A plant that machines rear axle housings for electric heavy trucks needs a spray washer inside its robot cell. Chips left in a housing ruin gears and bearings, and washing by hand can't keep pace or prove its result. The robot carries each axle level beneath its gripper, sets it down and collects it clean and dry. Its gripper fingers pick up chips too, and must be cleaned at the same machine. Fitters need safe access to clear and service it. The plant empties one chip bin.

The washer is bolted to the floor and runs every shift with hot alkaline liquid.

| Subject | Target or limit |
|---|---|
| Axle | 2,300 mm long, 125 kg; tubes 140 mm outside, 114 mm bore; central ring 480 mm outside, 430 mm bore, 220 mm high |
| Load where it rests | 5,000 N, hard set-down included |
| Cleanliness | no particle over 1,000 µm |
| Wash liquid | up to 70 °C |
| Space | 7.1 m wide, 8.3 m deep, 4.0 m high |
| Hall gate | each unit at most 3.8 m across its shorter side |
| Dry mass | at most 7 t |
| Robot reach | at most 2.5 m from the front of the fitter's access to the axle's centre |
| Fitter | loading edge at most 1.1 m above the feet; standing surface for 2,000 N |
| Gripper | four fingers on 216 by 710 mm centres, each within 100 mm square |
| Chip bin | 800 mm high |
| Supplies | 400 V three-phase without neutral, 50 Hz, 70 kW; air at 6 bar; cooling water; fresh water; effluent line |
| Guarding | ISO 13857 |
| Volume | 2 a year |
| Works cost | at most €320,000 |

## Design

**What the brief loads**

The worst cases are a 5,000 N set-down, a lid that must lift and hold over the robot's work, and chips that must leave without returning through the nozzles.

**Getting a 2.3 m axle in and out**

1. *The axle lies level in a top-opening chamber, 2,336 mm long and 760 mm wide inside.* The robot lowers it straight in. An upright chamber loses: the robot carries the axle level and would have to turn it on end. Above an 880 mm sump the axle's top would stand at 3.2 m, and lifting it out of the top would take it to 5.5 m in a 4.0 m hall.
2. *The chamber stands in front and the plant behind.* The axle's centre is then 2,260 mm from the foot of the steps. A 1.7 m bath in front would put it out of reach. Four 155 mm risers lift the fitter 620 mm, so the rim is 900 mm above his feet. Stringers 360 mm apart carry the 4 mm deck.
3. *Two frames are bolted through their sills.* With its chip conveyor, one frame would be 4,771 mm deep and miss the gate. The rear unit alone is 3,401 mm. Pipes that cross the joint part at clamp couplings.

**Reaching every surface while the axle stays still**

4. *The sprays move, not the axle.* Turning it would need driven chucks at its ends, exactly where the bores must be flushed. Two 90° acetal vees carry the tubes. At 5,000 N each flank takes 2,500/√2 = 1,768 N. A 60 × 60 × 3 beam under each vee sees 2,500 × 760/4 = 475 N m, about 40 MPa. Two tapered tongues enter the central ring and place the axle lengthwise.
5. *Eight fixed half-length bars, a turning arm in the lid and two end lances spray it.* They take 40 × 10 + 6 × 6 + 2 × 33 = 502 l/min, or 30 m³/h, which sets the 7.5 kW wash pump.
6. *The lances travel 200 mm and enter 180 mm of bore.* Their forward jets drive chips on to the open ring. Lances that reached the ring would need a 955 mm stroke; with their cylinders behind them and the frame's posts, the machine would be 7,146 mm wide.
7. *Four air bars and the lances blow the axle dry in turn*, which keeps the air demand down.

**A heavy lid that must not fall**

8. *The lid hinges at the rear.* A sliding lid would run into the mist pipes that rise behind the chamber. The shell is 3 mm sheet with 8 mm ribs in line with the hinge arms and cranks.
9. *Two 100 mm air cylinders pull on cranks.* Their shortest lever is 155 mm, at both ends of the swing. Rod locks hold the lid if air fails.

**What each drive needs and gives**

| Axis | Need | Available |
|---|---|---|
| Lid | 165 kg (estimate) × 9.81 × 0.48 m = 777 N m at most | 2 × 7,363 mm² × 0.6 MPa × 0.155 m = 1,370 N m |
| Spray arm | seal friction, about 4 N m (estimate) | 40 N m from 0.12 kW, 100:1 |
| Lance | jet reaction 19 N, plus wiper friction | 1,963 mm² × 0.6 MPa = 1,178 N |
| Filter drum | under 20 N m (estimate) | 150 N m from 0.18 kW, 400:1 |
| Chip drag | 50 kg of chips on the slope, with a friction of 0.3: 470 N × 65 mm = 31 N m | 200 N m from 0.25 kW, 400:1, with torque limiter |

The lid's load reaches a 40 mm shaft in three pillow bearings. Each side takes 4,418 N from its cylinder and 810 N from the lid. About 74 mm outside the bearing that bends the shaft to 62 MPa. The cylinders' 100 × 100 × 4 beam sees 4,712 × 298 N mm as they press the lid shut, or 30 MPa.

**Keeping chips out of the nozzles**

10. *A drag takes out coarse chips, a 200 µm drum the fine ones, and 50 µm bags guard the nozzles.* Bags alone would fill with swarf. The drum's 24 windows give 0.17 m².
11. *The drag climbs at 50°.* At 30° the same rise would need 1.1 m more floor and take the machine to about 8.6 m. Its mouth is 900 mm up, above the bin.
12. *Wash and rinse have separate baths*, and valves under the chamber send each liquid home. The rinse bath overflows into the wash bath, so fresh water is used twice. Return pipes fall 1.5%.
13. *Mist passes two water-cooled condensers, side by side.* Stacked, they would lift the fan's top from 3,525 to 4,260 mm.

**Materials and processes for two machines a year**

14. Dies and moulds can't repay themselves at this volume. Parts are designed for general machines:
   - Frames: sawn 304 box tube, mostly 70 mm wide, with square ends for welding.
   - Chamber, lid, baths and trough: laser-cut, folded 304 from stock thicknesses.
   - Pipes: bent tube, with one radius per size in most runs.
   - Hubs and bushes: turned. Spindle, drag and drum shafts: turned and ground. Hinge shaft: cut from bright bar. Lance tubes: polished.
   - The chamber's spray bars and the lances: 316. Rotating and sliding seals on hot liquid: FKM.
   - Outer panels: 1.5 mm DC01, folded and powder coated. They stay out of the spray, so the cost aim rules out stainless. Folds stiffen them; 3 mm sheet would add about 17 kg to a full panel.
15. Bought parts include pumps, filters, valves, standard cylinders, gearmotors, bearings, chain, coils, fan, sensors and electrical gear.

**Cables and hoses**

- Mains enter through the cabinet's floor. Other cables leave by its roof, cross in trays and drop to their units.
- Lid cables and its water hose loop behind the hinge. Lance hoses cross over from the frame and swing with the 200 mm stroke.
- Stop buttons and the light curtain open two contactors in series and set the rod locks.

**Order of assembly**

1. Weld both frames and bolt them together.
2. Lower in the chamber with its bars; connect the returns.
3. Set the drag, baths, drum, pumps and filters.
4. Add roof beams and trays, then the loading bay's rear panels, which the pipes will cover; then pipes, condensers and fan.
5. Fit the vees and lances. Line up the hinge bearings on the bare shaft, bolt and pin them, and draw the shaft out. Set the lid in place, push the shaft through, and add hubs and cylinders.
6. Fit cabinet and wiring, then the other panels, platform, guards and gripper washer.

**Service**

- Bag filters stand behind two rear doors, the drum's drive behind a side door.
- The drum's backwash bar draws out through a slot in the bath's cover.
- Jack screws give 60 mm of chain take-up.

**Check against the brief**

- Axle size: met for this plain axle. The upper air bars leave a 173 mm slot for its 140 mm tubes. An axle with wider brackets won't load: the buyer has yet to say if any has them, and the bars would then have to move apart.
- 5,000 N: the beams hold by calculation: if one vee takes it all, about 80 MPa against 304's yield of 157 MPa at 100 °C; the vees and the 3 mm shell at the beams' ends are to be tested.
- 1,000 µm and drying: to be tested, above all in the bores, of which the lances enter only 180 mm at each end.
- Pace and proof: not shown. The buyer has yet to name a cycle time, and nothing in the model measures leftover particles, so sampling must be agreed.
- 70 °C: to be tested. 36 kW heats 630 l from 20 °C in about 61 minutes without losses. Hot alkali attacks standard FKM, so the seals' grade must be matched to the detergent.
- Space: missed. With the doors shut the machine takes 6,390 × 7,475 × 3,525 mm over cabinet cooler, door levers, clean-out port and fan, but a left side door swung open takes the width to about 7.2 m, over the 7.1 m limit. Before release both left side doors must become lift-off panels, which have to be set aside by hand. Their fixing and vents have yet to be worked out; the model still has swinging doors there.
- Gate: met, 3,401 mm.
- Mass: estimated 6.2 t; to be tested by weighing.
- Reach: met, 2,260 mm. Loading edge: met, 900 mm at the rim and 1,025 mm over the lid locks' plates.
- Deck, 2,000 N: to be tested.
- Gripper: openings of 125 mm meet the size; cleaning is to be tested.
- Bin: height met, 900 mm mouth. The gripper washer's chips miss it and drain into the wash bath; that drain must lead to the drag's trough instead.
- Floor: neither frame has anchor holes yet; their fork tubes need anchor plates.
- Supplies: no load needs a neutral, but 70 kW isn't shown to be enough, even if the wash and rinse pumps run in turn. Heaters then take 54 kW, motors 11.3 kW at their shafts or about 14 kW drawn, and controls about 0.5 kW: 68.5 kW, too close for estimates. The controls must hold one 18 kW heater bank off while either pump runs. Flows of air (up to 3 m³/min for one air bar alone) and water are still to be asked of the buyer.
- ISO 13857: the chute's 40 mm openings need 200 mm to the danger and have about 440 mm; the whole cell is to be tested on site. Reach over the 1,790 mm side guards is a miss: the lid moves under 0.3 m behind them, where the standard's high-risk table asks for 900 mm. The guards must be raised to 2,500 mm.
- Volume: met by processes without dedicated tooling.
- Cost: not costed; the parts list must be priced against €320,000 before release. Coated panels, stock sections and standard drives serve it.

Trade-offs I accept:

- Spray bars, air bars and bath covers are welded in, so replacing one means cutting.
- The cabinet cooler's hoses must be unplugged to open its door past about 50°.
- Threads and earthing bosses on coated parts are masked by hand; plain panels are coated unmasked.

design.py (build123d, millimetres) builds the pieces and their assembly, and ends with product, the parts list, where each made piece names the folder of its shop programs. Part 1 of 7:

FILE: design.py
"""Spray washer for truck rear axles, loaded by the robot of a machining cell.

X runs along the chamber, Y to the rear. The origin is on the floor, in the middle of the loading bay's front.
"""
import math

from build123d import *


# ================================================================ Directions and patterns
X, Y, Z, NX, NY, NZ = (1, 0, 0), (0, 1, 0), (0, 0, 1), (-1, 0, 0), (0, -1, 0), (0, 0, -1)
SIDES = (-1, 1)
ON_BASE = (Align.CENTER, Align.CENTER, Align.MIN)


def at(x=0, y=0, z=0, up=Z, along=None):
    """A place: the piece's z points along `up` and its x along `along`; left out, x is level and y points upward."""
    return Plane((x, y, z), along or ((-up[1], up[0], 0) if up[0] or up[1] else X), up).location


def on(places, holes, z=0, up=Z):
    """A place at each hole (x, y, ...) of each of these places."""
    return [place * at(hole[0], hole[1], z, up) for place in places for hole in holes]


def grid(xs, ys, *size):
    return [(x, y, *size) for x in xs for y in ys]


def both(value):
    return (-value, value)


def row(count, pitch, middle=0):
    return [middle + (k - (count - 1) / 2) * pitch for k in range(count)]


def polar(radius, angle, about=(0, 0)):
    return (about[0] + radius * math.cos(math.radians(angle)), about[1] + radius * math.sin(math.radians(angle)))


def bolt_circle(pcd, d, about=(0, 0), count=4, start=45):
    return [(*polar(pcd / 2, start + 360 * k / count, about), d) for k in range(count)]


def rect(w, h, x=0, y=0):
    return [(x - w / 2, y - h / 2), (x + w / 2, y - h / 2), (x + w / 2, y + h / 2), (x - w / 2, y + h / 2)]


def span(x0, x1, y0, y1):
    return [(x0, y0), (x1, y0), (x1, y1), (x0, y1)]


def stay(point, way, toward):
    """The place of a stay on a pipe that runs along `way`; its foot lies `toward` the frame."""
    return at(*point, way, tuple(Vector(way).cross(Vector(toward))))


def aimed(pivot, target, eye):
    """A place that is panned and tilted about `pivot` until a line along its x, `eye` above it, meets the target."""
    way = Vector(target) - Vector(pivot)
    return at(*pivot, Z, (way.X, way.Y, 0)) * Rot(0, math.degrees(math.asin(-way.Z / way.length) + math.asin(eye / way.length)), 0)


# ================================================================ Sizes
# ---------------------------------------------------------------- Frame
BEND_R, TUBE_R = 1.5, 2  # inner bend radius of sheet and outer corner of box tube, in thicknesses
OPEN_R = 4  # long folds are air-bent over a wide die, to this radius
PITCH = {4: 0.7, 5: 0.8, 6: 1, 8: 1.25, 10: 1.5, 12: 1.75, 16: 1.5}  # a hole of one of these diameters is tapped
G18, G12, G112 = (9.73, 0.907), (20.96, 1.814), (47.8, 2.309)  # ISO 228 pipe threads G1/8, G1/2 and G1 1/2: diameter, pitch
HEADS = {"ISO4762": {4: (7, 4, 3), 5: (8.5, 5, 4), 6: (10, 6, 5), 8: (13, 8, 6)},  # across, height, socket
         "ISO7380": {5: (9.5, 2.75, 3), 6: (10.5, 3.3, 4), 8: (14, 4.4, 5)},
         "ISO4017": {6: (10, 4, 0), 8: (13, 5.3, 0), 10: (16, 6.4, 0), 12: (18, 7.5, 0), 14: (21, 8.8, 0), 16: (24, 10, 0)}}
SKIN_T, THIN_T, SHEET_T, WALL_T, COVER_T, TAB_T, LUG_T, PAD_T = 1.5, 2, 3, 4, 5, 6, 8, 12  # stock sheet
FAR_HOLE, FAR_TRAVEL = {5: 5.8, 6: 7}, 4  # screws that stand far apart pass through slots, as wide as ISO 273 coarse holes
RIVET_NUT, CLINCH = (9, 6, 14), {5: (6.4, 8.7, 2), 6: (8.7, 11, 4)}  # outside, thread, length; shank, body, height
HALF_WIDTH, HALF_BAY, TOP = 3120, 1280, 2000
WING_DEPTH, BAY_DEPTH, DEPTH = 1370, 1780, 3790
CABINET_X, CABINET_END = 2620, 3640
TUBE = 70
FRAME, BASE, FORK, MULLION = (TUBE, TUBE, 3), (TUBE, 140, 3), (200, 100, 4), (30, 50, 2)  # box tubes: width, height, wall
FORK_TOP = FORK[1]
FLOOR, EAVES = FORK_TOP + BASE[1], TOP - TUBE  # the panel openings lie between these heights
BASE_Z, BEARER_Z, RAIL_Z = FLOOR - BASE[1] / 2, FLOOR - TUBE / 2, TOP - TUBE / 2
# Centre lines of the posts
OUTER_X, INNER_X, BACKING_X = HALF_WIDTH - TUBE / 2, HALF_BAY + TUBE / 2, CABINET_X - TUBE / 2
FRONT_Y, WING_Y, PLANT_Y = TUBE / 2, WING_DEPTH - TUBE / 2, WING_DEPTH + TUBE / 2
CROSS_Y, REAR_Y = BAY_DEPTH + TUBE / 2, DEPTH - TUBE / 2
POSTS = [*grid((INNER_X, -INNER_X, *both(OUTER_X)), (FRONT_Y, WING_Y, PLANT_Y)),
         *grid((*both(INNER_X), BACKING_X), (CROSS_Y, REAR_Y)), (OUTER_X, CROSS_Y), (-OUTER_X, REAR_Y)]
# Middle and clear length of each span between two posts
WING_MID, WING_SPAN = (INNER_X + OUTER_X) / 2, OUTER_X - INNER_X - TUBE
RINSE_MID, RINSE_SPAN = (INNER_X + BACKING_X) / 2, BACKING_X - INNER_X - TUBE
CABINET_MID, CABINET_SPAN = (BACKING_X + OUTER_X) / 2, OUTER_X - BACKING_X - TUBE
FLANK_MID, FLANK_SPAN = WING_DEPTH / 2, WING_DEPTH - 2 * TUBE
LINK_MID, LINK_SPAN = (PLANT_Y + CROSS_Y) / 2, CROSS_Y - PLANT_Y - TUBE
PLANT_MID, PLANT_SPAN = (CROSS_Y + REAR_Y) / 2, REAR_Y - CROSS_Y - TUBE
DOORS_MID, DOORS_SPAN = (PLANT_Y + REAR_Y) / 2, REAR_Y - PLANT_Y - TUBE
BAY_SPAN = 2 * HALF_BAY
CABINET_Y = BAY_DEPTH + TUBE
FORKS_X, MIDDLE_FORK_X = (1960, 2940), 700
BEARERS_Y, TANK_BEARER_Y = (2500, 3300), 2050  # under the tanks and filters
ROOF_BEAMS_Y = (2585, 3155, 3480)  # one in front of the condensers, two under them
WAIST_Z, RIM_Z = 985, 1520  # rail across the bay's front; top of the chamber
OPENING = (WING_SPAN - MULLION[0]) / 2  # width of the usual panel opening
BAY_PITCH = (BAY_SPAN + MULLION[0]) / 3  # three panels close the back of the bay
SKIRT_MULLION_X, SKIRT_HEIGHT = 310, WAIST_Z - TUBE / 2 - FLOOR
MIDDLE_OPENING = DOORS_SPAN - 2 * OPENING - 2 * MULLION[0]
DOORS_Y = row(2, DOORS_SPAN - OPENING, DOORS_MID)
DOOR_GAP, DOOR_DEPTH, PIVOT_IN = 5, 25, 14  # the pivot stands PIVOT_IN from a door's edge and from its face
REAR_DOORS_X = [x + (BAY_PITCH - MULLION[0] - OPENING) / 2 for x in both(BAY_PITCH)]  # service doors behind the filters
PIVOT_OUT = OPENING / 2 - DOOR_GAP - PIVOT_IN - 1
DOOR_PIVOTS = [(-HALF_WIDTH + PIVOT_IN, y + PIVOT_OUT) for y in DOORS_Y] + [(x + PIVOT_OUT, DEPTH - PIVOT_IN) for x in REAR_DOORS_X]
JOINT_BOLTS = both(600)  # the front and the plant module travel apart, and are bolted together through their sills
MODULE_JOINTS = [at(x + dx, WING_DEPTH, BASE_Z, NY) for x, dx in grid(both(WING_MID), JOINT_BOLTS)]
LEG_X = 1208  # the chamber's legs
TRAY_GAP, TRAY_RIM = 10, 60  # drip trays
TRAY_BAYS = ((-WING_MID, WING_SPAN), (0, BAY_SPAN), (RINSE_MID, RINSE_SPAN))

# ---------------------------------------------------------------- Wash chamber, spray bars, fixture and lances
CHAMBER_LENGTH = 2336
CHAMBER_WIDTH, CHAMBER_Y = 760, 580  # inside width
END_X = CHAMBER_LENGTH / 2
END_FACE = END_X + COVER_T
RIM_T, RIM_DEPTH = 6, 1010
UNDER_RIM = RIM_Z - RIM_T
SUMP_Z, SUMP_HALF, BILGE_Z = 880, 100, 980  # the floor falls to a gutter
GUTTER_FALL, GUTTER_FOOT, OUTLET_D = 3, 65, 125  # the gutter falls from both ends to one outlet in its floor
GUTTERS = [at(s * GUTTER_FOOT, CHAMBER_Y, SUMP_Z + SHEET_T, Z, (s, 0, 0)) * Rot(0, -GUTTER_FALL, 0) for s in SIDES]
REAR_WALL = CHAMBER_Y + CHAMBER_WIDTH / 2 + SHEET_T
END_PLATE = [(180, 860), (1000, 860), (1100, 650), (1290, 650), (1290, UNDER_RIM), (180, UNDER_RIM)]  # an end wall
LEGS_Y = (230, 1150)
PART_Z = 1245  # centre line of the axle
DUCT = (60, 60, 3)
HEADER_Z, HEADER_HEIGHT, HEADER_Y = 995, 475, (CHAMBER_WIDTH - DUCT[0]) / 2  # spray headers
CROSSOVER_Z, FEED_Z, PORT_D = 1030, 1255, 46
SPRAY_BAR, SPRAY_BARS_Z = (33.7, 3.2), (1085, 1425)
SPRAY_BAR_LENGTH = END_X - DUCT[0] / 2
NOZZLES = row(5, 220, SPRAY_BAR_LENGTH / 2)
SPRAY_BARS = [at(s * DUCT[0] / 2, CHAMBER_Y + y, z, (s, 0, 0), (0, -y, PART_Z - z)) for s in SIDES for y, z in grid(both(HEADER_Y), SPRAY_BARS_Z)]
# Blow-off: four bars 100 mm from the axle's tubes, and the two lances, blow in turn; a bar takes up to 3 m3 of air a minute
AIR_BAR, AIR_JET_D, AIR_PITCH = (26.9, 3.2), 1.2, 65
LOWER_AIR, UPPER_AIR, AIR_BOW = (135, -130), (100, 145), (340, 290)  # y and z from the axle; x and y of the bow round the banjo and the gripper
AIR_BARS = [(CHAMBER_Y + s * y, PART_Z + z) for y, z in (LOWER_AIR, UPPER_AIR) for s in SIDES]
UPPER_AIR_RUN = AIR_BAR, 50, [(s * x, y, UPPER_AIR[1]) for s in SIDES
                              for x, y in [AIR_BOW, (sum(AIR_BOW) - UPPER_AIR[0], UPPER_AIR[0]), (END_X, UPPER_AIR[0])][::s]]
MIST_X, MIST_Z = 660, 1330
REST_X, REST_BEAM_Z, REST_T, REST_HOLES = 700, 1030, 20, grid(both(60), [-130])  # V rests
RESTS = [at(x, CHAMBER_Y, PART_Z, X) for x in both(REST_X)]
AXLE_TUBE, AXLE_LENGTH, BANJO_D, BANJO_BORE, BANJO_HEIGHT = 140, 2300, 480, 430, 220
LOCATOR_Y, LOCATOR_PLAY, TONGUE_PLAY = 90, 1, 2  # two tongues enter the banjo from below, with room to grow in the hot spray
LOCATORS = [at(0, CHAMBER_Y + s * LOCATOR_Y, PART_Z, (0, -s, 0)) for s in SIDES]
HINGE_Y, HINGE_Z, BEARINGS_X = 1060, 1700, (-975, 0, 975)
PILLOW_HEIGHT, PILLOW_FOOT, PILLOW_HOLES, M14 = 49.2, 18, grid([0], both(68.5)), (14, 2)  # UCP208: slots 17 x 21 for M14
PILLOW_PIN = 6  # two pins fix each block once the three are set in line on the bare shaft
PILLOW_PINS = [(s * 19, s * 82, PILLOW_PIN) for s in SIDES]
HINGE_POST, HINGE_BEAM_Z, HINGE_POST_TOP = (TUBE, TUBE, 6), 1440, 1795
BEAM, PILLOW_PAD_T = (100, 100, 4), 16
HINGE_POST_Y, HINGE_POST_Z = HINGE_Y + PILLOW_HEIGHT + PILLOW_PAD_T + TUBE / 2, HINGE_BEAM_Z - BEAM[1] / 2
PILLOWS = [at(x, HINGE_Y + PILLOW_HEIGHT, HINGE_Z, NY) for x in BEARINGS_X]
PILLOW_RINGS = [at(x - 19, HINGE_Y, HINGE_Z, X, Z) for x in BEARINGS_X]
CRANK_X, CRANK_ARM, FORK_GAP = 870, 155, 29  # the lid's cranks, and the cylinders under them, stand beside the outer bearings
RAM_Y, RAM_FOOT_Z, RAM_BEAM_Z = HINGE_Y + CRANK_ARM, 810, 715
FORK_PLATES_X = [x + side for x in both(CRANK_X) for side in (FORK_GAP / 2, -FORK_GAP / 2 - LUG_T)]
PIVOT_D, FORK_HOLE = 20, 20.2  # the welded forks leave the pin the jig's tolerance
LANCE, LANCE_STROKE = (30, 3), 200  # end lances
# Along each lance, outward from the end wall
LANCE_TIP, LANCE_NECK, LANCE_HEEL, LANCE_COUPLER, LANCE_ROD, LANCE_MOUNT = -3, 27, 297, 407, 477, 507
LANCES = [at(s * END_FACE, CHAMBER_Y, PART_Z, (s, 0, 0)) for s in SIDES]
LANCE_BEAM_DROP, LANCE_PORT, LANCE_AIR_PORT, JET_SPLAY = 115, 20, 55, 8
LANCE_FLANGE, LANCE_FLANGE_HOLES = rect(150, 76, 0, -LANCE_BEAM_DROP), grid(both(58), row(2, 44, -LANCE_BEAM_DROP), 9)
LANCE_RAM_HOLES = grid(both(23.25), both(23.25))  # ISO 15552, bore 50
BUSH_HOLES, BUSH_FLANGE, BUSH_PASSAGE = bolt_circle(68, 6.6), 12, 34
BUSH_SEAT = PAD_T + 0.8 * THIN_T  # a welded pad, and a gasket squeezed by a fifth
WIPER_D, SEAL_W, PAD_BORE = 40, 7, 36  # a wiper seal 30 x 40 x 7 sits in the bush's wet end, and gasket and pad shut it in
LANCE_BUSH = [(WIPER_D + 1, 0), (85, 0), (85, BUSH_FLANGE), (50, BUSH_FLANGE), (50, 54), (48, 55), (32.5, 55), (30.5, 54), (30.5, SEAL_W),
              (WIPER_D, SEAL_W), (WIPER_D, 0.5)]
LANCE_SPIGOT = LANCE[0] - 2 * LANCE[1] - 0.2  # centres head and inlet in the tube
LANCE_HEAD = [(0, 0), (20, 0), (30, 5), (30, 30), (LANCE_SPIGOT, 30), (LANCE_SPIGOT, 38), (20, 38), (20, 6), (0, 6)]
LANCE_INLET = [(20, -8), (LANCE_SPIGOT, -8), (LANCE_SPIGOT, 0), (38, 0), (40, 1), (40, 109), (38, 110), (0, 110), (0, 68), (20, 68)]

# ---------------------------------------------------------------- Lid, its cylinders and locks, and the rotary spray
LID_LENGTH, LID_WIDTH, LID_TOP = 2450, 840, 1700
GASKET_T, GASKET_SQUEEZE = 10, 3.8
LID_SEAT = RIM_Z + GASKET_T - GASKET_SQUEEZE
LID_HEIGHT = LID_TOP - LID_SEAT - WALL_T
LID_FRONT, LID_REAR = CHAMBER_Y - LID_WIDTH / 2, CHAMBER_Y + LID_WIDTH / 2
LID_SEAMS_X, LID_STRAP_W = both(300), 12
HINGE_SHAFT, HINGE_LENGTH, HINGE_LEAD, ARM_X = (40, 0), 2200, 2, 1020
RIB_DEPTH, RIB_KNEE, SPRAY_RIB_X = 55, 160, 400  # the ribs deepen toward the hinge; the inner two carry the rotary spray
# The shaft passes the lid's plates with room to spare. The two hubs find their place on it, and are then bolted to the arms
SHAFT_PASSAGE, HUB_FLANGE, HUB_SCREW, HUB_HOLES = 46, 10, 36, bolt_circle(84, 11)
HINGE_HUB = [(41.1, 0), (104, 0), (104, HUB_FLANGE), (60, HUB_FLANGE), (60, 49), (58, 50), (41.1, 50), (40.1, 49.5), (40.1, 0.5)]
HINGE_HUBS = [at(s * (ARM_X + LUG_T / 2), HINGE_Y, HINGE_Z, (s, 0, 0)) for s in SIDES]
LID_TRAVEL, LID_STROKE = 2 * CRANK_ARM, 320  # the stroke that is left over lets the cylinders press the lid onto its stops
# ISO 15552, bore 100: rear eye 41, barrel 458, rod lock 95, rod 51, nut 10 and rod eye 77 close to 732; the open lid leaves 735
RAM_LENGTH, RAM_EYE, ROD_LOCK, ROD_EYE = LID_STROKE + 138, 41, 95, 77
RAM_FRONT_Z, CRANK_PIN_Z = RAM_FOOT_Z + RAM_EYE + RAM_LENGTH, HINGE_Z + CRANK_ARM
EYE_W, EYE_SHIM = 25, (28, PIVOT_D + 0.1, 1.5)  # ball eyes, MP6 and ISO 8139, between two shim rings
FORK_WIDTH = FORK_GAP + 2 * LUG_T
PIVOTS = [at(s * (CRANK_X + FORK_WIDTH / 2), RAM_Y, z, (s, 0, 0)) for z in (CRANK_PIN_Z, RAM_FOOT_Z) for s in SIDES]
LOCK_X, LOCK_Y, LOCK_Z, LOCK_STROKE = 1030, 75, 1580, 25
LOCKS = [at(s * LOCK_X, LOCK_Y, LOCK_Z, (-s, 0, 0)) for s in SIDES]
LOCK_HOLES, LOCK_STEP = grid(both(16.25), both(16.25)), LUG_T + 2  # ISO 21287, bore 32; cheek, lug and keeper stand one step apart
# Heights in the rotary spray count from the top of its pad
SPRAY = at(0, CHAMBER_Y, LID_TOP + LUG_T)
UNION_FOOT, UNION_FLANGE, UNION_PORT, UNION_TOP = -18, 12, 30, 82
UNION_HOLES, SPRAY_MOTOR_HOLES = bolt_circle(140, 9), bolt_circle(95, 6.6)
# From below: a plain guide bush, a seal, the wet gallery, a seal, a gap that drains to the outside, and the dry ball bearing
BEARING_W, SEAT_D, SHAFT_D = 12, 47, 25  # bearing 6005
TRACK_D, GLAND_D, GALLERY_D = 30, 42, 36  # seals 30 x 42 x 7: each enters from its own end, and passes no hole or keyseat
LOWER_SEAL, UPPER_SEAL, LANTERN_Z, UPPER_BEARING = -10, 44, 52, 64
WEEP_Z, WEEP_D = (LANTERN_Z + UPPER_BEARING) / 2, 5.5
UNION = [(GLAND_D + 1, UNION_FOOT), (68, UNION_FOOT), (70, UNION_FOOT + 1), (70, 0), (160, 0), (160, UNION_FLANGE), (70, UNION_FLANGE),
         (70, UNION_TOP - 10), (115, UNION_TOP - 10), (115, UNION_TOP), (SEAT_D + 2, UNION_TOP), (SEAT_D, UNION_TOP - 1), (SEAT_D, LANTERN_Z),
         (GLAND_D + 1, LANTERN_Z), (GLAND_D, LANTERN_Z - 1), (GLAND_D, UPPER_SEAL), (GALLERY_D, UPPER_SEAL), (GALLERY_D, LOWER_SEAL + SEAL_W),
         (GLAND_D, LOWER_SEAL + SEAL_W), (GLAND_D, UNION_FOOT + 1)]
GUIDE_FLANGE, GUIDE_HOLES = 8, bolt_circle(55, 6.6)
GUIDE_BUSH = [(TRACK_D + 1.2, -GUIDE_FLANGE), (68, -GUIDE_FLANGE), (68, 0), (GLAND_D - 0.1, 0), (GLAND_D - 0.1, 7.5), (GLAND_D - 1.1, 8),
              (TRACK_D + 1.2, 8), (TRACK_D + 0.2, 7.5), (TRACK_D + 0.2, 0.5 - GUIDE_FLANGE)]
LANTERN = span(GALLERY_D, SEAT_D - 0.1, 0, UPPER_BEARING - LANTERN_Z)
SPINDLE_SPACER = span(SHAFT_D + 0.1, 31.5, 0, UNION_TOP - UPPER_BEARING - BEARING_W)
SPINDLE_FOOT, GEARBOX_W = -72, 96
SPINDLE_LENGTH = UNION_TOP + GEARBOX_W - 1 - SPINDLE_FOOT
SPINDLE_SHOULDER, SHOULDER_D, SEAL_LEAD, SPINDLE_RELIEF = UPPER_BEARING - SPINDLE_FOOT, 28.4, 3, (24.4, 2)
SPRAY_HUB, DOG_Z = [(TRACK_D + 1, 0), (38, 0), (38, 13), (52, 13), (54, 14), (54, 35), (52, 36), (TRACK_D + 1, 36), (TRACK_D + 0.05, 35.5),
                    (TRACK_D + 0.05, 13), (TRACK_D + 0.5, 13), (TRACK_D + 0.5, 0.5)], 24  # the bore is relieved in the welded neck
KEY, KEY_DEPTH, KEY_FROM_END = (70, 8, 7), 4, 50  # DIN 6885 A 8 x 7 x 70
ARM, ARM_LENGTH, ARM_NOZZLES = (45, 25, 3), 640, row(6, 110)  # spray arm

# ---------------------------------------------------------------- Chip drag and drum filter
DRAG_X, DRAG_WIDTH = -2676, 240  # middle and inside width of the trough
DRAG_LEFT, DRAG_RIGHT = DRAG_X - DRAG_WIDTH / 2, DRAG_X + DRAG_WIDTH / 2
TANK_TOP, TROUGH_FRONT, CASING = 1000, 1560, 110  # the casing stands CASING to each side of the chains' centre line
INCLINE, KNEE_R = 50, 400
TAIL, KNEE = (1700, FLOOR + CASING), (3440, FLOOR + CASING)  # y, z
KNEE_RUN = KNEE_R * math.tan(math.radians(INCLINE / 2))
KNEE_CENTRE = (KNEE[0] - KNEE_RUN, KNEE[1] + KNEE_R)
LIP_RUN, CHUTE_RUN, HEAD_RUN, HOOD_RUN = 1390, 1620, 1630, 1940  # up the incline from the knee
COVER_RUN = (TANK_TOP - KNEE[1] - polar(CASING, INCLINE)[0]) / math.sin(math.radians(INCLINE))
HEAD = polar(HEAD_RUN, INCLINE, KNEE)
LIP, CHUTE_BACK, HOOD_LOW = [polar(CASING, INCLINE - 90, polar(run, INCLINE, KNEE)) for run in (LIP_RUN, CHUTE_RUN, HOOD_RUN)]
COVER_FOOT, HOOD_HIGH = [polar(CASING, INCLINE + 90, polar(run, INCLINE, KNEE)) for run in (COVER_RUN, HOOD_RUN)]
CHUTE_MOUTH = 900
APRON_HEIGHT = 340
FLOOR_LINE = [(TROUGH_FRONT, FLOOR), *[polar((KNEE_R + CASING) / math.cos(math.radians(INCLINE / 4)), INCLINE * f - 90, KNEE_CENTRE)
                                       for f in (0.25, 0.75)], LIP]
HOOD_LINE = [(CHUTE_BACK[0], CHUTE_MOUTH), CHUTE_BACK, HOOD_LOW, HOOD_HIGH]
UP_INCLINE, UNDER_INCLINE = (0, *polar(1, INCLINE)), (0, *polar(1, INCLINE - 90))
TEETH, CHAIN_PITCH, ROLLER_D, TIP_D, PRESSURE_ANGLE = 8, 50, 25, 148, 15  # conveyor chain M20, ISO 1977
CHAIN_GAP, CHAIN_W, CHAIN_PINS = 16, 27, 35  # its width between the inner plates, over the outer ones and over the pins
CHAIN_IN, CHAIN_OUT, CHAIN_GAUGE = 53, 78, DRAG_WIDTH - CHAIN_PINS - 5
OVER_INCLINE = (0, *polar(1, INCLINE + 90))
CHAIN_RAIL = (30, 1340)  # the upper run rolls back on rails
CHAIN_RAILS = on([at(DRAG_X, 2520, TAIL[1]), at(DRAG_X, *polar(860, INCLINE, KNEE), OVER_INCLINE, X)],
                 grid(row(2, DRAG_WIDTH - CHAIN_RAIL[0]), [0]), CHAIN_IN - 0.5 - TAB_T)
# The head shaft, with its bearing and its drive, rides on two slides; their travel takes up more than two links
SLIDE, TAKE_UP, TAKE_UP_AHEAD, SLIDE_SLOTS = (370, 110), 60, 20, grid(both(140), both(30))
SLIDES = [at(DRAG_X + s * (DRAG_WIDTH / 2 + WALL_T), *HEAD, (s, 0, 0), UP_INCLINE) for s in SIDES]
SLIDE_BOLTS = [(u + TAKE_UP_AHEAD, v) for u, v in SLIDE_SLOTS]
JACK_HEIGHT, JACK_GAP, JACK_LENGTH = 10.5, 15, 90
JACKS = on(SLIDES, [(-SLIDE[0] / 2, 0)], JACK_HEIGHT, NX)
INCLINE_COVER = at(DRAG_X, *polar(CASING + (BEND_R + 1) * THIN_T, INCLINE + 90, polar((COVER_RUN + HOOD_RUN) / 2, INCLINE, KNEE)), UNDER_INCLINE, X)
INCLINE_SCREWS, INCLINE_SCREW_DROP = row(3, 530), 20
INCLINE_FIXINGS = [INCLINE_COVER * at(s * (DRAG_WIDTH / 2 + WALL_T + THIN_T), y, INCLINE_SCREW_DROP, (s, 0, 0)) for s in SIDES for y in INCLINE_SCREWS]
TROUGH_COVER, TROUGH_SCREWS = at(DRAG_X, (COVER_FOOT[0] + TROUGH_FRONT) / 2, TANK_TOP + SKIN_T, NZ), both(900)
TROUGH_DRAIN, LEVEL_SWITCH, BYPASSES = (1600, FLOOR + 30), (2400, 790), grid((2200, 2400), [872])  # y, z
SCRAPER_REACH, SCRAPERS_LEVEL, SCRAPERS_RISING = 103, row(4, 400, 2600), row(3, 400, 850)
SCRAPERS = [*[at(DRAG_X, y, TAIL[1], Y, way) for y in SCRAPERS_LEVEL for way in (X, NX)],
            *[at(DRAG_X, *polar(run, INCLINE, KNEE), UP_INCLINE, way) for run in SCRAPERS_RISING for way in (X, NX)]]
DRUM, DRUM_D, DRUM_WIDTH, DRUM_IN = (2970, 730), 460, 189, 43  # the drum begins DRUM_IN from the left wall
DRUM_WINDOW, DRUM_COLUMNS, DRUM_MOUTH, DRUM_NOZZLES = (52, 140), 24, 210, row(3, 52, DRUM_WIDTH / 2)
MESH_IN, BAND_W, BAND_LIP, V_RING_W, V_RING_BODY = 10, 16, 4, 20, 14  # a V-ring VA-220 is fitted 20 wide
# An upright grid at each side of the drum ties the trough's walls against the liquid, so that the V-ring stays on its face
TROUGH_TIES = [at(DRAG_X, y + SHEET_T / 2, DRUM[1], NY) for y in row(2, 580, DRUM[0])]
FILTRATE_PIPE = (219, 3)
DRIVE_LIFT, DRIVE_HOLES, DRIVE_SPIGOT = 40, bolt_circle(130, 9), 110  # B5 flange 160
DRIVE_PAD = [(SEAT_D, 0), (180, 0), (180, PAD_T), (DRIVE_SPIGOT + 1, PAD_T), (DRIVE_SPIGOT, PAD_T - 0.5), (DRIVE_SPIGOT, PAD_T - 4),
             (SEAT_D + 1, PAD_T - 4), (SEAT_D, SEAL_W)]
DRIVE_PADS = [SLIDES[0] * at(z=PAD_T), at(DRAG_LEFT - WALL_T, *DRUM, NX, NY)]
GEARBOXES = [SPRAY * at(z=UNION_TOP), *on(DRIVE_PADS, [(0, 0)], PAD_T + DRIVE_LIFT)]
OVERHANG = WALL_T + PAD_T + DRIVE_LIFT + GEARBOX_W - 1  # of a driven shaft, from the trough's inside
HUB_LENGTH, PIN_AT, PIN_D = 40, 26, 8
SHAFT_HUB = [(SHAFT_D + 1, 0), (50, 0), (50, HUB_LENGTH - 1), (48, HUB_LENGTH), (SHAFT_D + 1, HUB_LENGTH),
             (SHAFT_D + 0.04, HUB_LENGTH - 0.5), (SHAFT_D + 0.04, 0.5)]
COLLAR_W = 16
SET_COLLAR = [(SHAFT_D + 0.04, 0), (40, 0), (40, COLLAR_W), (SHAFT_D + 1, COLLAR_W), (SHAFT_D + 0.04, COLLAR_W - 0.5)]
HUB_X = (CHAIN_GAUGE - PAD_T) / 2
HUBS = [at(DRAG_X + s * HUB_X, *centre, (-s, 0, 0), way) for centre, way in ((HEAD, UP_INCLINE), (TAIL, Y)) for s in SIDES]
DRUM_HUB = at(DRAG_LEFT + DRUM_IN, *DRUM, NX, NY)
HEAD_STUB, TAIL_STUB = 54, 43  # shaft beyond the trough's inside
HEAD_SHAFT, TAIL_SHAFT, DRUM_SHAFT = HEAD_STUB + DRAG_WIDTH + PAD_T + OVERHANG, DRAG_WIDTH + 2 * TAIL_STUB, DRUM_IN - 1 + OVERHANG
TAIL_BUSHES = [at(DRAG_X + s * (DRAG_WIDTH / 2 + WALL_T), *TAIL, (s, 0, 0)) for s in SIDES]
TAIL_BUSH = [(27.4, 0), (85, 0), (85, BUSH_FLANGE), (50, BUSH_FLANGE), (50, 35), (48, 36), (0, 36), (0, 26.5), (25.4, 26.5), (25.4, 1)]
HEAD_BEARING, HEAD_BEARING_HOLES = SLIDES[1] * at(z=PAD_T), grid(both(35), both(35))  # UCF205

# ---------------------------------------------------------------- Baths, pumps, filters and pipes
TANK_WIDTH, TANK_LENGTH, TANK_Y = 1000, 1700, 2750  # both baths
WASH_X, RINSE_X = -1880, RINSE_MID
TANK_FRONT, TANK_REAR, TANK_HEIGHT = TANK_Y - TANK_LENGTH / 2, TANK_Y + TANK_LENGTH / 2, TANK_TOP - FLOOR
DECK_Z = TANK_TOP + LUG_T
COVERS = [at(x, TANK_Y, DECK_Z) for x in (WASH_X, RINSE_X)]
# Places on a bath's cover
MAIN_PUMP, SMALL_PUMP, PROBE, HATCH, FILL = (140, 520), (-290, 560), (-400, -700), (-30, -450, 440, 440), (400, 100)
SKIMMER, HOSE_INLETS = (350, -300), grid([400], row(3, 50))
BACKWASH_SLOT, BACKWASH_HOLES = (-235, DRUM[0] - TANK_Y, 470, 40), grid(both(200), both(37))
MAIN_PUMP_HOLES, SMALL_PUMP_HOLES = bolt_circle(300, 9), bolt_circle(190, 9)
MAIN_OUTLET, SMALL_OUTLET, OUTLET_Z, PUMP_FLANGE = 230, 150, 170, 15
FLANGE_D, FLANGE_T, FLANGE_HOLES = 185, 20, bolt_circle(145, 18)  # EN 1092-1, DN65 PN16
HEATERS, HEATER_Z = row(3, 100, -90) + row(3, 100, 360), 130  # two banks, which pass the pumps' columns
HEATER_PLACES = [at(x + dx, TANK_REAR + SHEET_T, FLOOR + HEATER_Z, Y) for x, some in ((WASH_X, HEATERS), (RINSE_X, HEATERS[::2])) for dx in some]
# A twin bag filter for the wash and a single one for the rinse stand just inside the rear doors, with 800 mm above them for the baskets
FILTER_X, RINSE_FILTER_X, FILTER_Y, FILTER_PITCH, FILTER_HEIGHT, FILTER_IN_Z, FILTER_OUT_Z = -860, 1110, BEARERS_Y[1], 500, 950, 1110, 370
FILTERS = [at(x, FILTER_Y, FLOOR + LUG_T, Z, way) for x, way in zip((*row(2, FILTER_PITCH, FILTER_X), RINSE_FILTER_X), (X, NX, NY))]
FILTER_HOLES, VALVE_ARM = bolt_circle(280, 9), 90
FILTER_PORT = FILTER_PITCH / 2 - VALVE_ARM
SEPARATOR, SEPARATOR_HOLES = at(420, sum(BEARERS_Y) / 2, FLOOR + LUG_T), grid(both(230), both(300), 9)
SEPARATOR_PORTS = row(2, 100, -250)
DOSING, DOSING_HOLES = (380, 260), grid([0], both(80), 9)
MANIFOLD, MANIFOLD_LENGTH, MANIFOLD_Y, MANIFOLD_PORTS = (100, 100, 8), 400, 1400, both(130)
STUB_END = MANIFOLD_Y - MANIFOLD[0] / 2
PRESSURE_X, PRESSURE_HEIGHT = 60, 60  # the sensor on the manifold
MAIN_X, MAIN_Y, MAIN_Z, MAIN_END_Y, RISER_Y, TEE_ARM, BUTTERFLY_W = 1480, 1730, 2130, 1865, 2110, 76, 50
BRANCH_Y, BRANCH_Z, CROSSING_Y, CROSSING_Z, SEAT_VALVE_L = 1980, 2200, 1600, 2280, 150
RINSE_VALVE_X, AIR_VALVE_X = 780, -1150
ELBOW_LEG = 170  # to the coupling at each end of the roof main, and under the gripper washer
MAIN_BUTT_X = MAIN_X - ELBOW_LEG
SERVICE_X, GRIPPER_X, COUPLING_Y = -1410, -1525, -40  # pipes to the gripper washer
GRIPPER_FEED_Z, GRIPPER_AIR_Z, GRIPPER_DRAIN_Z = 1195, 1070, 945
VAPOUR_X, VAPOUR_Y, VAPOUR_Z = (-2080, 70), 2720, 2360
BACKWASH = (-2300, DRUM[0], DRUM[1] + 40)
DN125, DN65, DN40, DN20 = (133, 4), (76.1, 3.6), (48.3, 3.2), (26.9, 2.6)  # diameter, wall
CONDENSER_FRONT, MIST_INLET = 2870, (520, 2095)
# The chamber's floor lies above both returns' mouths, these above the rinse bath (680 l), and that above the wash bath (630 l)
RETURN_TEE, RETURN_VALVE_L, RETURN_FALL, RETURN_LEVEL, STUB_L = 124, 150, 0.015, 200, 100
RETURN_Z, RETURN_START = SUMP_Z - RETURN_TEE, RETURN_TEE + RETURN_VALVE_L
RETURN_ACTUATOR = (125, 205)  # its near and far face, from the valve's axis
TANK_GAP = WASH_X - TANK_WIDTH / 2 - DRAG_RIGHT - WALL_T  # between trough and bath; the returns' stubs are as long
CASCADE, OVERFLOW_X, OVERFLOW_Z, OVERFLOW_L, DRAIN, PUMP_DEPTH = (1950, 670), -1700, 640, 80, (300, 30), 700
CASCADE_BOW = (450, 250)  # half length and depth of the level bow in the pipe between the baths
COUPLING_LENGTHS = {DN125: 108, DN65: 94, DN40: 61, DN20: 46}
OVER_BATH, OVER_PUMP, FILTER_DROP_Y = 1450, 1750, 2900


def return_run(side, x, front):
    """From a return valve to a stub on a wall at y = front; it falls all the way between its two level ends."""
    crest, foot = RETURN_START + RETURN_LEVEL, front - SHEET_T - TANK_GAP - RETURN_LEVEL
    corner_z = RETURN_Z - RETURN_FALL * (abs(x) - crest)
    end_z = round(corner_z - RETURN_FALL * (foot - CHAMBER_Y))
    return DN125, 400, [(side * RETURN_START, CHAMBER_Y, RETURN_Z), (side * crest, CHAMBER_Y, RETURN_Z), (x, CHAMBER_Y, corner_z),
                        (x, foot, end_z), (x, foot + RETURN_LEVEL, end_z)]


# Runs of pipe: section, bend radius, corners
RETURN_RUN, RINSE_RETURN_RUN = return_run(-1, DRAG_X, TROUGH_FRONT), return_run(1, RINSE_X, TANK_FRONT)
RETURN_ENDS = [run[2][-1] for run in (RETURN_RUN, RINSE_RETURN_RUN)]
CASCADE_RUN = DN40, 75, [((WASH_X + RINSE_X) / 2 + s * x, CASCADE[0] + y, CASCADE[1]) for s in SIDES
                         for x, y in [CASCADE_BOW, (sum(CASCADE_BOW), 0), ((RINSE_X - WASH_X - TANK_WIDTH) / 2, 0)][::s]]
WASH_OUTLET, RINSE_OUTLET = [(x + MAIN_PUMP[0] + MAIN_OUTLET, TANK_Y + MAIN_PUMP[1]) for x in (WASH_X, RINSE_X)]
BACKWASH_OUTLET, GRIPPER_OUTLET = [(x + SMALL_PUMP[0] + SMALL_OUTLET, TANK_Y + SMALL_PUMP[1]) for x in (WASH_X, RINSE_X)]
PUMP_RUN = DN65, 115, [(*WASH_OUTLET, DECK_Z + OUTLET_Z), (*WASH_OUTLET, OVER_BATH + 50), (FILTER_X, FILTER_DROP_Y, OVER_BATH + 50),
                       (FILTER_X, FILTER_DROP_Y, FILTER_IN_Z), (FILTER_X, FILTER_Y - VALVE_ARM, FILTER_IN_Z)]
RINSE_PUMP_RUN = DN65, 115, [(*RINSE_OUTLET, DECK_Z + OUTLET_Z), (*RINSE_OUTLET, OVER_PUMP), (RINSE_OUTLET[0], FILTER_DROP_Y, OVER_PUMP),
                             (RINSE_FILTER_X, FILTER_DROP_Y, OVER_PUMP), (RINSE_FILTER_X, FILTER_DROP_Y, FILTER_IN_Z),
                             (RINSE_FILTER_X, FILTER_Y - FILTER_PORT, FILTER_IN_Z)]
WASH_RISER_RUN, RINSE_RISER_RUN = [(DN65, 115, [
    (s * MAIN_X, MAIN_END_Y + BUTTERFLY_W, MAIN_Z), (s * MAIN_X, RISER_Y, MAIN_Z), (s * MAIN_X, RISER_Y, FEED_Z), (x, RISER_Y, FEED_Z),
    (x, RISER_Y, FILTER_OUT_Z), (x, FILTER_Y - port, FILTER_OUT_Z)]) for s, x, port in ((-1, FILTER_X, VALVE_ARM), (1, RINSE_FILTER_X, FILTER_PORT))]
MAIN_RUN = DN65, 115, [(MAIN_BUTT_X, MAIN_Y, MAIN_Z), (MAIN_X, MAIN_Y, MAIN_Z), (MAIN_X, MAIN_END_Y, MAIN_Z)]
FEED_RUN = DN65, 115, [(0, MAIN_Y, MAIN_Z - TEE_ARM), (0, MAIN_Y, FEED_Z), (0, MANIFOLD_Y + MANIFOLD[0] / 2 + STUB_L, FEED_Z)]
LEFT_MIST_RUN, RIGHT_MIST_RUN = [(DN65, 115, [
    (s * MIST_X, STUB_END, MIST_Z), (s * MIST_X, CROSSING_Y, MIST_Z), (s * MIST_X, CROSSING_Y, CROSSING_Z), (s * MIST_X, 2500, CROSSING_Z),
    (s * MIST_INLET[0], 2680, MIST_INLET[1]), (s * MIST_INLET[0], CONDENSER_FRONT, MIST_INLET[1])]) for s in SIDES]
VAPOUR_RUN = DN125, 220, [(VAPOUR_X[0], VAPOUR_Y, DECK_Z), *[(x, VAPOUR_Y, VAPOUR_Z) for x in VAPOUR_X], (VAPOUR_X[1], VAPOUR_Y, TOP)]
BRANCH_RISER_RUN = DN40, 75, [(RINSE_VALVE_X + SEAT_VALVE_L, BRANCH_Y, BRANCH_Z), (-SERVICE_X, BRANCH_Y, BRANCH_Z), (-SERVICE_X, BRANCH_Y, OVER_BATH),
                              (GRIPPER_OUTLET[0], BRANCH_Y, OVER_BATH), (*GRIPPER_OUTLET, OVER_BATH), (*GRIPPER_OUTLET, DECK_Z + OUTLET_Z)]
BRANCH_RUN = DN40, 75, [(RINSE_VALVE_X, BRANCH_Y, BRANCH_Z), (-790, BRANCH_Y, BRANCH_Z), (-790, CROSSING_Y, CROSSING_Z),
                        (SERVICE_X, CROSSING_Y, CROSSING_Z), (SERVICE_X, CROSSING_Y, RIM_Z)]
WING_FEED_RUN = DN40, 75, [(SERVICE_X, CROSSING_Y, RIM_Z), (SERVICE_X, CROSSING_Y, GRIPPER_FEED_Z), (SERVICE_X, COUPLING_Y, GRIPPER_FEED_Z)]
AIR_DROP_RUN = DN20, 50, [(AIR_VALVE_X, BRANCH_Y, BRANCH_Z), (SERVICE_X, BRANCH_Y, BRANCH_Z), (SERVICE_X, BRANCH_Y, GRIPPER_AIR_Z),
                          (SERVICE_X, CABINET_Y, GRIPPER_AIR_Z)]
BACKWASH_RUN = DN20, 50, [(*BACKWASH[:2], DECK_Z + 60), BACKWASH, (DRAG_LEFT + DRUM_IN + 15, *BACKWASH[1:])]
HANDLE_RUN = (10, 0), 15, [(0, 0, 0), (0, 0, 40), (120, 0, 40), (120, 0, 0)]
WING_DRAIN_END = (GRIPPER_X, TANK_FRONT - SHEET_T - STUB_L, GRIPPER_DRAIN_Z)
PUMP_OUTLETS = [at(*outlet, DECK_Z + OUTLET_Z) for outlet in (WASH_OUTLET, RINSE_OUTLET)]
# Stays are welded between each run and the module that it travels with
MAIN_STAYS = [stay((x, MAIN_Y, MAIN_Z), X, NZ) for x in (*both(1180), *both(300))]
RISER_STAYS = [stay((s * MAIN_X, RISER_Y, EAVES - LUG_T), Z, (-s, 0, 0)) for s in SIDES] + [
    stay((x, BEARERS_Y[0] + TUBE / 2, FILTER_OUT_Z), Y, NZ) for x in (FILTER_X, RINSE_FILTER_X)]
BRANCH_STAYS = [stay((SERVICE_X, CROSSING_Y, EAVES - LUG_T), Z, X), stay((-SERVICE_X, BRANCH_Y, EAVES - LUG_T), Z, NX)]
AIR_STAY = stay((SERVICE_X - (DN40[0] - DN20[0]) / 2, BRANCH_Y, EAVES - LUG_T), Z, X)
RETURN_STAYS = [stay((s * END_FACE, CHAMBER_Y, RETURN_Z - RETURN_FALL * (END_FACE + LUG_T / 2 - RETURN_START - RETURN_LEVEL)), (s, 0, 0), Z) for s in SIDES]

# ---------------------------------------------------------------- Condensers, fan, cable trays and sensors
CONDENSER_X, CONDENSER_WIDTH, CONDENSER_DEPTH = 595, 1030, 690
CONDENSER_TOP, HOPPER_HEIGHT, HOPPER_FLAT = 2735, 210, 220
CONDENSER_Y = CONDENSER_FRONT + CONDENSER_DEPTH / 2
CONDENSER_HEIGHT = CONDENSER_TOP - TOP - (BEND_R + 1) * SHEET_T
CONDENSER_LINE = [(s * w / 2, z) for s, order in ((-1, 1), (1, -1))
                  for w, z in [(CONDENSER_WIDTH, CONDENSER_HEIGHT), (CONDENSER_WIDTH, HOPPER_HEIGHT), (HOPPER_FLAT, 0)][::order]]
HANDLES_X = (480, 880)
COVER_LIP, COVER_SCREWS_X, COVER_SCREW_DROP = 32, both(400), 21
COVER_FIXINGS = [at(x + dx, CONDENSER_Y + s * CONDENSER_DEPTH / 2, CONDENSER_TOP - COVER_SCREW_DROP, (0, s, 0))
                 for x, dx in grid(both(CONDENSER_X), COVER_SCREWS_X) for s in SIDES]
# All the air rises through the baffle's window, a coil that takes 15 kW with the works' cooling water, and a demister pad
BAFFLE_Z, COIL, COIL_HOLES, COIL_TAILS, COIL_TAIL = 250, (900, 560, 220), grid(both(468), both(200)), grid(both(60), [60]), (28, 385)
BAFFLE_PLAY = 1  # to each side wall
COILS = [at(x, CONDENSER_Y, TOP + BAFFLE_Z) for x in both(CONDENSER_X)]
PLENUM_LENGTH, PLENUM_DEPTH, PLENUM_PORT_Y = 1400, 120, 3000  # joins the vapour duct to both condensers
PLENUM_Y, PLENUM_WIDTH = sum(ROOF_BEAMS_Y[:2]) / 2, ROOF_BEAMS_Y[1] - ROOF_BEAMS_Y[0] - TUBE
HOOD = at(0, CONDENSER_Y, CONDENSER_TOP)
HOOD_HEIGHT, HOOD_BASE, HOOD_TOP, HOOD_DEPTH = 295, 640, 250, 250
FAN_DUCT, FAN_DUCT_LEAN, FAN_DUCTS_Y, FAN_DUCT_TOP_X = (60.3, 2), 35, both(45), 55
FAN_DUCT_X = FAN_DUCT_TOP_X + HOOD_HEIGHT * math.tan(math.radians(FAN_DUCT_LEAN))
HOOD_HOLES, FAN_HOLES = grid(both(335), both(90)), bolt_circle(280, 6.6)
FAN = HOOD * at(z=HOOD_HEIGHT + WALL_T + TAB_T)
CABLE_TRAY, CABLE_TRAYS_X, CABLE_TRAY_Y = (110, 2750, 50), (-1145, 1610), BAY_DEPTH + 55
DROP_Y = CABLE_TRAY_Y + 31  # cables leave through the tray's floor behind the rail
TRAY_SPLICES_X = (sum(CABLE_TRAYS_X) / 2, 2540)
SENSOR_BRIDGE, SENSORS_Y, SENSOR_HOLES = (400, 30), (290, 530), grid([0], both(16))
# The front sensors look down at the axle's tubes to see that it is seated, the rear ones at the banjo's rim
SWIVEL_BALL, SWIVEL_FOOT, SWIVEL_HEAD, SENSOR_HEIGHT = 16, 14, 21, 36
SENSOR_TARGETS = ((900, AXLE_TUBE / 2), ((BANJO_D + BANJO_BORE) / 4, BANJO_HEIGHT / 2))
SWIVELS = [aimed((s * (INNER_X - 10), y, TOP + SENSOR_BRIDGE[1] + SWIVEL_FOOT), (s * x, CHAMBER_Y, PART_Z + z), SWIVEL_HEAD + SENSOR_HEIGHT / 2)
           for s in SIDES for y, (x, z) in zip(SENSORS_Y, SENSOR_TARGETS)]
SENSORS = on(SWIVELS, [(0, 0)], SWIVEL_HEAD)
TOWER, TOWER_HOLES = at(*POSTS[0], TOP - SHEET_T + COVER_T), bolt_circle(54, 5.5, count=2)

# ---------------------------------------------------------------- Platform, guards and gripper washer
PLATFORM_HALF, PLATFORM_FRONT, PLATFORM_BACK, RISE, GOING, RISERS = 1265, -1680, -5, 155, 265, 4
STEPS_WIDTH = 2 * (PLATFORM_HALF - SHEET_T)
STRINGERS_X = row(6, 360)
GUARD_POST, GUARD_X, GUARDS_Y, GUARD_TOP = (50, 50, 3), 1305, (-830, -32), 1790
GUARD_FOOT, ANCHOR_X = (-35, 120, -30, 30), 85
GUARD_FEET = [at(s * GUARD_X, y, 0, Z, (s, 0, 0)) for s in SIDES for y in GUARDS_Y]
TIE_PAD_T, TIE_REACH, TIE_Z = 20, 45, 560  # each post is tied to the platform
GUARD_TIES = [at(s * PLATFORM_HALF, y - end * (GUARD_POST[1] / 2 + TIE_REACH), TIE_Z, (s, 0, 0), (0, end, 0))
              for s in SIDES for y, end in zip(GUARDS_Y, SIDES)]
MESH_WIDTH, MESH_HEIGHT, MESH_Z, MESH_FRAME, MESH_PITCH, WIRE_D = 728, 1715, 930, 20, 40, 3
MESHES = [at(s * (GUARD_X - MESH_FRAME / 2), sum(GUARDS_Y) / 2, MESH_Z, (s, 0, 0)) for s in SIDES]
MESH_HOLES = grid(both((MESH_WIDTH - MESH_FRAME) / 2), both(550))
POST_HOLES = [MESH_Z + z + dz for _, z in MESH_HOLES[:2] for dz in both(25)]
CURTAIN_Z, CURTAIN_LENGTH, CURTAIN_HOLES = 1180, 1140, grid([0], both(582))
CURTAINS = [at(x, GUARDS_Y[0] - GUARD_POST[1] / 2, CURTAIN_Z, NY) for x in both(GUARD_X)]
BUTTON_X, STOP_Z, BUTTONS_Z, BOX_HOLES = 1375, 1165, 1045, grid([0], both(25))
BUTTON_BOXES = [at(BUTTON_X, GUARDS_Y[0], z, NY) for z in (STOP_Z, BUTTONS_Z)]
WASHER_Y, WASHER_WIDTH, WASHER_LENGTH, WASHER_TOP, TUB_Z = -2008, 510, 1266, 1510, 1125
WASHER = at(GRIPPER_X, WASHER_Y)

STAND_Z, STAND_RAIL = 60, (40, 40, 2)
TUB_WIDTH, TUB_LENGTH, TUB_HEIGHT = WASHER_WIDTH - 2 * DUCT[0], WASHER_LENGTH - 80, WASHER_TOP - WALL_T - TUB_Z
TUB_PAN = 200  # depth of the folded lower part
STAND_SPAN = WASHER_LENGTH - 2 * DUCT[1]
STUDS, STUD_TOP = grid(both(150), both(515)), 175  # levelling studs
FINGER_WINDOWS = grid(both(108), both(355), 125, 125)
WASHER_SENSOR = WASHER * at(-228, 330, WASHER_TOP)
PORT_Z, PORT_NECK = 1323, (88.9, 3)
WASHER_PIPES_Z, WASHER_AIR_X, AIR_VALVE_Y, WASHER_DRAIN_Y = 1450, -1355, -1150, -2040
TUB_REAR = WASHER_Y + TUB_LENGTH / 2 + SHEET_T
FINGER_SPRAY_RUN, FINGER_AIR_RUN = [
    (DN20, 40, [(x, TUB_REAR - SHEET_T, WASHER_PIPES_Z), (x, TUB_REAR - jog, WASHER_PIPES_Z), (GRIPPER_X, TUB_REAR - jog, WASHER_PIPES_Z - drop),
                (GRIPPER_X, WASHER_Y - TUB_LENGTH / 2, WASHER_PIPES_Z - drop)]) for x, jog, drop in ((SERVICE_X, 90, 60), (WASHER_AIR_X, 145, 0))]
WASHER_FEED_RUN = DN40, 75, [(SERVICE_X, COUPLING_Y, GRIPPER_FEED_Z), (SERVICE_X, -985, GRIPPER_FEED_Z), (SERVICE_X, -985, 1805),
                             (SERVICE_X, -1150, 1640)]
WASHER_INLET_RUN = DN40, 75, [(SERVICE_X, *polar(SEAT_VALVE_L, 225, WASHER_FEED_RUN[2][-1][1:])), (SERVICE_X, -1340, WASHER_PIPES_Z),
                              (SERVICE_X, TUB_REAR, WASHER_PIPES_Z)]
WASHER_AIR_RUN = DN20, 50, [(SERVICE_X, COUPLING_Y, GRIPPER_AIR_Z), (SERVICE_X, -1040, GRIPPER_AIR_Z), (WASHER_AIR_X, -1040, WASHER_PIPES_Z),
                            (WASHER_AIR_X, AIR_VALVE_Y, WASHER_PIPES_Z)]
DRAIN_BUTT = (GRIPPER_X, WASHER_DRAIN_Y + ELBOW_LEG, TUB_Z + MAIN_Y - MAIN_END_Y)
WASHER_DRAIN_RUN = DN65, 115, [(GRIPPER_X, COUPLING_Y, GRIPPER_DRAIN_Z), (GRIPPER_X, -250, GRIPPER_DRAIN_Z),
                               (GRIPPER_X, DRAIN_BUTT[1] + 200, DRAIN_BUTT[2]), DRAIN_BUTT]

# ---------------------------------------------------------------- Panels and doors
PANEL_IN, PANEL_GAP, PANEL_EDGE = 5, 2, 25  # set back from the frame's face; gap all round; folded edge
TAB_IN, TAB_REACH = 50, 32  # a panel's screws stand this far from its sides, and from the rails
WALL_Z, WALL_HEIGHT = (FLOOR + EAVES) / 2, EAVES - FLOOR
NEAR_X, FAR_X = row(2, OPENING + MULLION[0], WING_MID)
SIDE_X, BACK_Y, PARTITION_Y = HALF_WIDTH - PANEL_IN, DEPTH - PANEL_IN, WING_DEPTH + PANEL_IN
SKIRT_WIDTH, SKIRT_Z = HALF_BAY - SKIRT_MULLION_X - MULLION[0] / 2, FLOOR + SKIRT_HEIGHT / 2
FASCIA_HEIGHT = UNDER_RIM - WAIST_Z - TUBE / 2
CLADDING_HEIGHT = TUB_HEIGHT + 8
CLADDING_Z = WASHER_TOP - WALL_T - CLADDING_HEIGHT / 2
